Our laboratories keep samples in microcentrifuge tubes and now buy a different bench rack for each tube size. We want one tube rack to replace them, for use on the bench and in freezers.

1. Hold 64 tubes of one size group at a time, in an 8 by 8 order, upright:
   - 1.5 and 2.0 mL tubes: snap-cap body 10.8 mm, length 39 to 40.6 mm; screw-cap body 10.5 mm, length 45 mm; rims and caps up to 13 mm.
   - 0.5 mL tubes: body 7.9 mm, rim 10 mm, length 30 mm, lower half conical.
2. Every tube stands at least 7 mm clear of the rack for the fingers. Pulling out a dry tube must not lift the rack.
3. Overall no more than 160 x 140 mm, and 30 mm high without tubes, to suit our freezer drawers.
4. Empty mass 200 g or less.
5. A filled tube weighs about 3 g. The full rack is carried by two opposite sides; the empty rack may be picked up by one side. Gloved fingers need 9 mm of height above the bench under the grip.
6. Pressing a cap shut puts up to 70 N on a tube while the rack is on the bench.
7. Storage down to -90 °C. Autoclaving empty at 121 °C for 15 minutes. Wiping and rinsing with water, 70% ethanol and dilute bleach.
8. A leaking tube must not drip onto the bench. Hollows must drain when their mouths face down, and none may have a mouth under 4.5 mm wide.
9. It must stand without rocking: flat within 0.5 mm.
10. Leave a place on two opposite sides where a clip-on cover could catch. The cover is not part of this order.
11. 50,000 racks a year, at a factory cost of 1.50 euros or less each. No loose parts to lose.

The designer's answer:

**1. What the numbers ask for**

Two tube groups need 64 places each, in a body no higher than 30 mm. The loads are small. Sixty-four tubes at 0.03 N add 1.9 N, so a 1.7 N rack weighs 3.6 N full. The harder cases are the empty rack held by one side, 70 N on a tube when its cap is pressed shut, and the span from -90 to 121 °C.

**2. Two grids in one thickness**

I put large wells in one face and small wells in the other. The user turns the rack over, and the unused face becomes the foot.

- Adapter sleeves would be 64 loose parts.
- Wells back to back would share 28.5 mm at the full 30 mm height, after a 1.5 mm floor. That is about 14 mm each, less than a third of a 45 mm tube.
- Plates with through holes would let a leak drip.

So the two sets of wells pass each other. The small grid is shifted half a pitch both ways, which places the small wells on the diagonals of the large grid. The large wells can then be 24.5 mm deep and the small ones 21.5 mm deep in a block 26 mm thick.

**3. The pitch: thin web against mass**

At 14.8 mm pitch, a large and a small axis are 14.8 x 0.707 = 10.46 mm apart. Less radii of 5.56 and 4.05 mm, the web is about 0.86 mm. It is that thin only along a line and thickens to both sides, so plastic can fill it.

- At 14 mm pitch the web would be 0.3 mm, too thin to fill reliably.
- At 16 mm the block would grow from 126 to 135 mm square. That still fits the drawer, but adds about 55 g and breaks the 200 g limit.

Rims of 13 mm stand 1.8 mm apart. Snap-cap hinges must be turned to the diagonal, where the pitch is 20.9 mm.

**4. Wells that guide but do not grip**

- **Large well.** The bore is 11.0 mm at its narrow end and 11.4 mm below the lead-in, from 0.5° of draft. A full degree would open it to 11.8 mm and let tubes lean more. A 45° seat, 5 mm across, centres the tip.
- **Small well.** The bore is 8.1 mm at 10 mm depth and 8.3 mm near the mouth, for the straight body. Below that it tapers to 7 mm, following the tube's cone and leaving more plastic beside the large wells. At 21.5 mm depth a 30 mm tube stands 8.5 mm proud; at 24 mm it would stand only 6 mm.
- **Mouths.** Both kinds have a 0.5 mm lead-in.
- **Rim.** A full 2.0 mL tube can leak about 0.3 mL more than its well has room for, and the outer wells lie only about 2 mm from the edge. So a rim 2 mm high and about 1.4 mm thick runs all round the large-well face. With the small wells up, the rack stands on this rim.

**5. Polypropylene**

Polypropylene stands the autoclave, ethanol and dilute bleach, and it is cheap. Polyethylene is too near its melting point at 121 °C. Polycarbonate suffers from repeated steam, and 192 cm³ of it at 1.2 g/cm³ would weigh about 230 g. Polypropylene's price is brittleness in the freezer.

**6. Grips at the parting line**

Two flanges run along opposite sides, 7.5 mm wide and 2.5 mm thick. They sit 10.5 mm from the large-well face and 13 mm from the small-well face, so fingers fit beneath whichever way up the rack lies, and nothing stands proud of a foot. Finger pockets closed above and below would need slides in the mould.

Each flange edge has a notch 1 mm deep and about 43 mm long, with sloped ends, where a cover could catch.

**7. Thinning the margins without making dirt traps**

Solid margins would be 7 to 9 mm thick between the wells and the outside. They would sink, and they would set the cycle, since cooling time rises with the square of thickness. I relieve them from the small-well face:

- **Thirty bays**, 5 mm round at their ends, open into the 15 small wells along the two wide margins. They drain and are brushed with those wells.
- **Fourteen half-round flutes** lie in the other two walls, between the large wells. They are 4.5 mm wide at the end and about 6.9 mm near the mouth, and open along the outside, except where seven of them pass through a flange's root.
- **Two corner slots**, 5.5 mm wide, open sideways below the flange. Each ends in a round cup 8.5 mm deep.

The thickest spot left is an estimated 6 mm. Separate narrow core holes would thin the margins too, but would hold spills.

**8. One moulding, one straight pull**

At 50,000 a year I choose injection moulding. Milling 128 wells in each rack would take far too long for 1.50 euros.

- The mould parts in the middle of the flanges. The outside has 1° of draft each way, so no slides are needed.
- The 64 large pins go in the moving half. Their sides measure about 64 x π x 11.2 x 22.5 = 51,000 mm², against about 37,000 mm² on the small pins and their bay lobes, so the rack should stay with the ejectors.
- The flute pins cross the parting line and shut against the moving half. They have 3° of draft so that they seat without scraping.
- An edge gate enters near the middle of a plain side, between two small wells, away from both feet.

**Making**

1. Mould the rack in coloured polypropylene.
2. Trim the gate flush.
3. Cool the rack lying flat.
4. After a day, check flatness and gauge wells on both faces.

**Bought parts and assembly**

There are no bought parts and nothing to join. The rack is packed as moulded.

**Check against the brief**

1. *64 tubes of either group:* met, with 8 x 8 wells in each face. Upright caps clear by 1.8 mm. Two 45 mm screw-cap tubes leaning straight at each other come within about 0.1 mm, to be tested.
2. *7 mm for the fingers:* met, 8.5 mm at the 0.5 mL tube and, above the rim, at least 12.5 mm at the others. *Dry pull:* met; the smallest play is 0.2 mm, and the 0.03 N tube is far lighter than the 1.7 N rack. An iced tube may lift the rack, which must then be held.
3. *Size:* met, 141 x 126 x 28 mm with the rim, within 160 x 140 x 30 mm.
4. *Mass:* met. Block and flanges 415 cm³ and rim 1.4, less wells 211 and reliefs 13, leave about 192 cm³; x 0.905 = 174 g, under the 200 g allowed.
5. *Lifting:* met at room temperature.
   - The weak place is the right flange, where seven flutes pierce the root and leave 9.3 mm between them. Empty and held by one side, 1.7 N x 63 mm = 107 N·mm. On a single such web (9.3 x 2.5²/6 = 9.7 mm³) that is 11 MPa, against a yield near 30.
   - Full and held by both sides, it is 1.8 x 7.5 / 9.7 = 1.4 MPa.
   - *Finger room:* met, 12.5 mm at the lower setting, on the rim, where 9 mm is needed.
6. *70 N on a tube:* to be tested for marks at the tip.
   - Large wells up: the well floors are backed by the bench, and the mean stress under the 5 mm seat is 70 / 19.6 = 3.6 MPa.
   - Small wells up: the block bridges from rim to rim, and 70 N in the middle gives 70 x 124 / 4 = 2,170 N·mm. On the 15 thin webs across it alone (15 x 0.86 x 26²/6 = 1,450 mm³) that is 1.5 MPa, and the block sags about 0.1 mm, so it stays clear of the bench. The 4.5 mm floor under a small well hangs on four necks between the large wells: 70 / (4 x 3.4 x 4.5) = 1.1 MPa. Over an outer well, 25 mm of the rim's 0.5 mm wide foot may take it all: 70 / 12.5 = 5.6 MPa.
7. *Temperature and cleaning:* the material suits the autoclave and the cleaners; flatness after repeated cycles is to be tested. Lifting and knocks at -90 °C are to be tested before release; if a rack cracks, a tougher grade must be found. A frozen rack should not be dropped.
8. *Drips:* met by volume. No well opens through the rack. A small well has 1.04 mL, less about 0.3 for the half of a 0.5 g tube that stands in it, and so keeps a whole 0.5 mL. But a full 2.0 mL tube may lose more than its well has room for: 2.25 mL, less about 0.55 for the half of a 1 g tube that stands in it, leaves 1.7 mL. Some 0.3 mL can run over, and the outer wells lie only about 2 mm from the edge. The rim keeps it on the rack: the face inside it, 122.8² less 64 mouths of 121 mm², is about 7,350 mm², which at 2 mm deep holds 14.7 mL. But water heaps up on polypropylene and may stand higher than the rim close to a leak, so the rim is to be tested with a leaking tube in an outer well before racks are delivered. If any runs over, the rim must rise, for which 2 mm of height are left. *Mouth width:* met, none under 4.5 mm; the well seats are 5 mm across, the corner cups about 5.3 mm at their mouths, and the flutes about 6.9 mm. *Draining:* to be tested. Each face must be turned down in its turn, and each corner cup can hold about 0.17 mL while its mouth is up.
9. *Flat within 0.5 mm:* to be tested on moulded racks.
10. *Place for a cover:* met, a notch in each flange; the catch is to be tested once a cover exists.
11. *Cost:* not costed, so 1.50 euros is not shown; plastic, cycle time and the mould's share must be priced before release. One piece, one material, no slides and thinned margins serve it. *No loose parts:* met.

Two trade-offs remain. Slight sinks will show over the thickest plastic, and an empty rack floats if it is put in a water bath.

design.py (build123d, millimetres) builds the pieces and their assembly, and ends with product, the parts list, where each made piece names the folder of its shop programs. Its other words: bodies: what moves as one, the first standing still; order: each copy with the way it comes from, and how far; carries: the load of its use; yearly: how many are made in a year; spec: the ratings, loads, sizes and flows of such a product.

FILE: design.py
from math import radians, tan

from build123d import *


# Flanges: finger holds, notched where an optional cover would catch. The rack has no cover here.
FLANGE_W = 7.5
FLANGE_T = 2.5
FLANGE_SET = 10.5  # behind the large-tube face
ROOT_R = 0.8
NOTCH_L = 43
NOTCH_D = 1
NOTCH_R = 1

# Block. The rack is built lying flat, large wells up, with z = 0 on the parting line, in the middle of the flanges.
SIDE = 126
SPAN = SIDE + 2 * FLANGE_W
THICK = 26
TOP = FLANGE_SET + FLANGE_T / 2
BOTTOM = TOP - THICK
CORNER_R = 3
EDGE_R = 0.8
DRAFT = 1

# Rim round the large-tube face: it keeps in what a leaking tube's well can't hold. With the small wells up, the rack stands on it.
RIM_H = 2
RIM_W = 1.6  # from the block's side at the parting line; 1.4 of it is left at the face

# Wells: 8 x 8 in each face, the small grid half a pitch off the large one both ways.
COUNT = 8
PITCH = 14.8  # leaves a web of 0.85 between a large and a small well
LARGE_X, LARGE_Y = 3, -2.5  # middle of the grid
SMALL_X, SMALL_Y = LARGE_X - PITCH / 2, LARGE_Y + PITCH / 2
WELL_DRAFT = 0.5
LEAD_IN = 0.5
FLOOR_R = 1

# A well's wall and seat are lists of steps, (diameter, depth).
LARGE_D = 11.0  # tube 1.5 hole and tube 2 hole, at the bore's narrow end; 11.4 at the mouth
LARGE_DEPTH = 24.5
LARGE_WALL = [(LARGE_D, 22.5)]
LARGE_SEAT = [(5, 23), (2, LARGE_DEPTH)]  # a 45 degree cone that centres the tube's tip
SMALL_D = 8.1  # tube 0.5 hole
SMALL_DEPTH = 21.5  # a 30 mm tube stands 8.5 proud
SMALL_WALL = [(SMALL_D, 10), (7, SMALL_DEPTH)]  # a bore for the tube's straight body, then a taper

# Solid margins would be 7 to 9 thick, too much to mould. They are relieved from the small-tube face,
# and each relief opens sideways into a well or to the outside, so that it drains

# The two wide margins: a shallow bay on either side of each small well in them
BAY_D = 5
BAY_ALONG = 3.6  # from the well's axis, along the margin
BAY_OUT = 1.3  # and toward the wall

# The two narrow margins: a half-round flute in the wall between each two large wells; on the right it passes through the flange's root
FLUTE_D = 4.5  # at its end
FLUTE_L = 22.5  # stops short of the large-tube face
FLUTE_DRAFT = 3  # its pin shuts on the other mould half

# The two corners that have no well: a slot behind the flange, which ends in a short round cup
SLOT_W = 5.5
SLOT_OPEN = -FLANGE_T / 2 - BOTTOM  # open to the side up to the flange
SLOT_END_R = 2
SLOT_AT = SIDE / 2 - 4.8


def drafted(outline, up, down):
    """An outline on the parting plane, drawn up and down with draft, its edges rounded."""
    with BuildPart() as prism:
        extrude(outline, down, taper=DRAFT)
        mirror(about=Plane.XY, mode=Mode.REPLACE)
        extrude(outline, up, taper=DRAFT)
        levels = prism.edges().group_by(Axis.Z)
        fillet(levels[0] + levels[-1], EDGE_R)
    return prism.part


def well(wall, seat=(), draft=WELL_DRAFT):
    """The room of one well, mouth on z = 0, rising: lead-in, bore drafted as far as the wall's first step, and floor."""
    corners = [(d / 2, depth) for d, depth in (*wall, *seat)]
    (bore_r, bore_l), foot, floor = corners[0], corners[len(wall) - 1], corners[-1]
    mouth_r = bore_r + bore_l * tan(radians(draft))
    lead_in = (mouth_r + LEAD_IN, 0), (mouth_r - LEAD_IN * tan(radians(draft)), LEAD_IN)
    with BuildPart() as room:
        with BuildSketch(Plane.XZ) as half:
            Polygon((0, 0), *lead_in, *corners, (0, floor[1]), align=None)
            fillet([half.vertices().sort_by_distance(corner)[0] for corner in {foot, floor}], FLOOR_R)
        revolve(axis=Axis.Z)
    return room.part


def flutes():
    """The rooms of all flutes: round pins that stand in the line of two walls."""
    pin = well([(FLUTE_D, FLUTE_L)], draft=FLUTE_DRAFT)
    with BuildPart() as rooms:
        with Locations(Location((LARGE_X, -SIDE / 2, BOTTOM)), Location((SIDE / 2, LARGE_Y, BOTTOM), 90)):
            with GridLocations(PITCH, 0, COUNT - 1, 1):
                add(pin)
    return rooms.part


def slot():
    """The room of one slot, mouth on z = 0, rising: a round-ended pin, open toward +x as far as the flange."""
    with BuildPart() as room:
        with BuildSketch():
            Circle(SLOT_W / 2)
        extrude(amount=SMALL_DEPTH, taper=WELL_DRAFT)
        fillet(room.edges().sort_by(Axis.Z)[-1], SLOT_END_R)
        with BuildSketch():
            SlotCenterPoint((FLANGE_W, 0), (0, 0), SLOT_W)
        extrude(amount=SLOT_OPEN, taper=WELL_DRAFT)
    return room.part


def tray():
    """The room inside the rim, mouth on z = 0, rising."""
    with BuildPart() as room:
        with BuildSketch():
            RectangleRounded(SIDE - 2 * RIM_W, SIDE - 2 * RIM_W, CORNER_R - RIM_W)
        extrude(amount=RIM_H, taper=DRAFT)
    return room.part


def make_rack():
    with BuildSketch() as block:
        RectangleRounded(SIDE, SIDE, CORNER_R)
    with BuildSketch() as flanges:
        RectangleRounded(SPAN, SIDE, CORNER_R)
        with PolarLocations((SPAN - NOTCH_D) / 2, 2):
            Trapezoid(NOTCH_L + NOTCH_D, NOTCH_D, 45, rotation=90, mode=Mode.SUBTRACT)
        fillet(flanges.vertices().filter_by_position(Axis.Y, -NOTCH_L, NOTCH_L), NOTCH_R)

    with BuildPart() as rack:
        add(drafted(block.sketch, TOP + RIM_H, -BOTTOM))

        # Flanges: their roots, blended into the straight walls, then the rounded plate
        Box(SIDE + FLANGE_W, SIDE - 2 * (CORNER_R + ROOT_R), FLANGE_T)
        fillet(rack.edges(Select.NEW).filter_by(Axis.Y).sort_by(SortBy.LENGTH)[-4:], ROOT_R)
        add(drafted(flanges.sketch, FLANGE_T / 2, FLANGE_T / 2))

        # The large-tube face, sunk inside its rim
        with Locations((0, 0, TOP + RIM_H)):
            add(tray(), rotation=(180, 0, 0), mode=Mode.SUBTRACT)

        # Wells in both faces
        with Locations((LARGE_X, LARGE_Y, TOP)), GridLocations(PITCH, PITCH, COUNT, COUNT):
            add(well(LARGE_WALL, LARGE_SEAT), rotation=(180, 0, 0), mode=Mode.SUBTRACT)
        with Locations((SMALL_X, SMALL_Y, BOTTOM)), GridLocations(PITCH, PITCH, COUNT, COUNT):
            add(well(SMALL_WALL), mode=Mode.SUBTRACT)

        # Bays in the wide margins; the well in their common corner has none toward the walls
        bay = well([(BAY_D, SMALL_DEPTH)])
        row = (COUNT - 1) * PITCH / 2 + BAY_OUT
        with Locations(Location((SMALL_X, SMALL_Y + row, BOTTOM)), Location((SMALL_X - row, SMALL_Y, BOTTOM), -90)):
            for shift, count in (BAY_ALONG, COUNT), (PITCH / 2 - BAY_ALONG, COUNT - 1):
                with Locations((shift, 0)), GridLocations(PITCH, 0, count, 1):
                    add(bay, mode=Mode.SUBTRACT)

        # Flutes in the narrow margins, and the corner slots
        add(flutes(), mode=Mode.SUBTRACT)
        with PolarLocations(0, 2), Locations((SLOT_AT, SLOT_AT, BOTTOM)):
            add(slot(), mode=Mode.SUBTRACT)
    return rack.part


if __name__ == "__main__":
    rack = make_rack()
    assembly = Compound(children=[
        Location((0, 0, SIDE / 2), (90, 0, 0)) * rack,  # Rack-1
    ])

# With the rack standing on its edge: the middle of a well's mouth in each face, and of a flange
LARGE_MOUTH = [LARGE_X + PITCH / 2, -TOP, SIDE / 2 + LARGE_Y + PITCH / 2]
SMALL_MOUTH = [SMALL_X + PITCH / 2, -BOTTOM, SIDE / 2 + SMALL_Y + PITCH / 2]
FLANGE = [(SIDE + FLANGE_W) / 2, 0, SIDE / 2]
RACK_N, LARGE_TUBE_N, SMALL_TUBE_N = 1.7, 0.03, 0.01  # weights: the empty rack, and each tube filled
FRICTION = 0.3  # PP on PP


def tube_act(name, tube, mouth, start, end, weight):
    """A tube slid along its well. The wells lie level as the rack stands, so the hand feels the friction of the tube's weight."""
    rub = round(FRICTION * weight, 3)
    return {"act": name, "mate": tube, "hold": "Rack-1", "at": mouth, "from": start, "to": end,
            "by": ["friction"], "curve": [[start, rub], [end, rub]], "source": "worked"}


product = {
    "name": "Reversible 64-well microcentrifuge tube rack",
    "yearly": 50000,
    "pieces": {"Rack": {"folder": "rack", "material": "PP", "finish": "#12467f translucent plastic"}},
    "bodies": {"rack": ["Rack-1"]},
    "order": [{"put": ["Rack-1"]}],
    "carries": [{"on": ["Rack-1"], "newtons": 2}],  # 64 full tubes
    "spec": {
        "size": [SPAN, THICK + RIM_H, SIDE],
        "mates": [["Rack-1", "tube 1.5 hole"], ["Rack-1", "tube 2 hole"], ["Rack-1", "tube 0.5 hole"]],
        "wetted": ["Rack-1"],  # by spills, baths and cleaning; the sample stays in its tube
        "meets": ["water", "ethanol", "bleach", "autoclave"],
        "range_c": [-90, 121],
        "celsius": [-90, 121],
        "acts": [
            # Empty, to carry it or turn it over; the half turn is about the line through both flanges, on which it balances
            {"act": "lift", "mate": "bench", "grip": "Rack-1", "at": FLANGE, "from": 0, "to": 80,
             "by": ["weight"], "curve": [[0, 0], [1, RACK_N], [80, RACK_N]], "source": "worked"},
            # With the rack laid flat, a tube drops in by its weight and is lifted out against it
            tube_act("tube into hole", "tube 1.5", LARGE_MOUTH, LARGE_DEPTH, 0, LARGE_TUBE_N),
            tube_act("tube from hole", "tube 1.5", LARGE_MOUTH, 0, LARGE_DEPTH, LARGE_TUBE_N),
            tube_act("small tube into hole", "tube 0.5", SMALL_MOUTH, SMALL_DEPTH, 0, SMALL_TUBE_N),
            tube_act("small tube from hole", "tube 0.5", SMALL_MOUTH, 0, SMALL_DEPTH, SMALL_TUBE_N),
        ],
    },
}
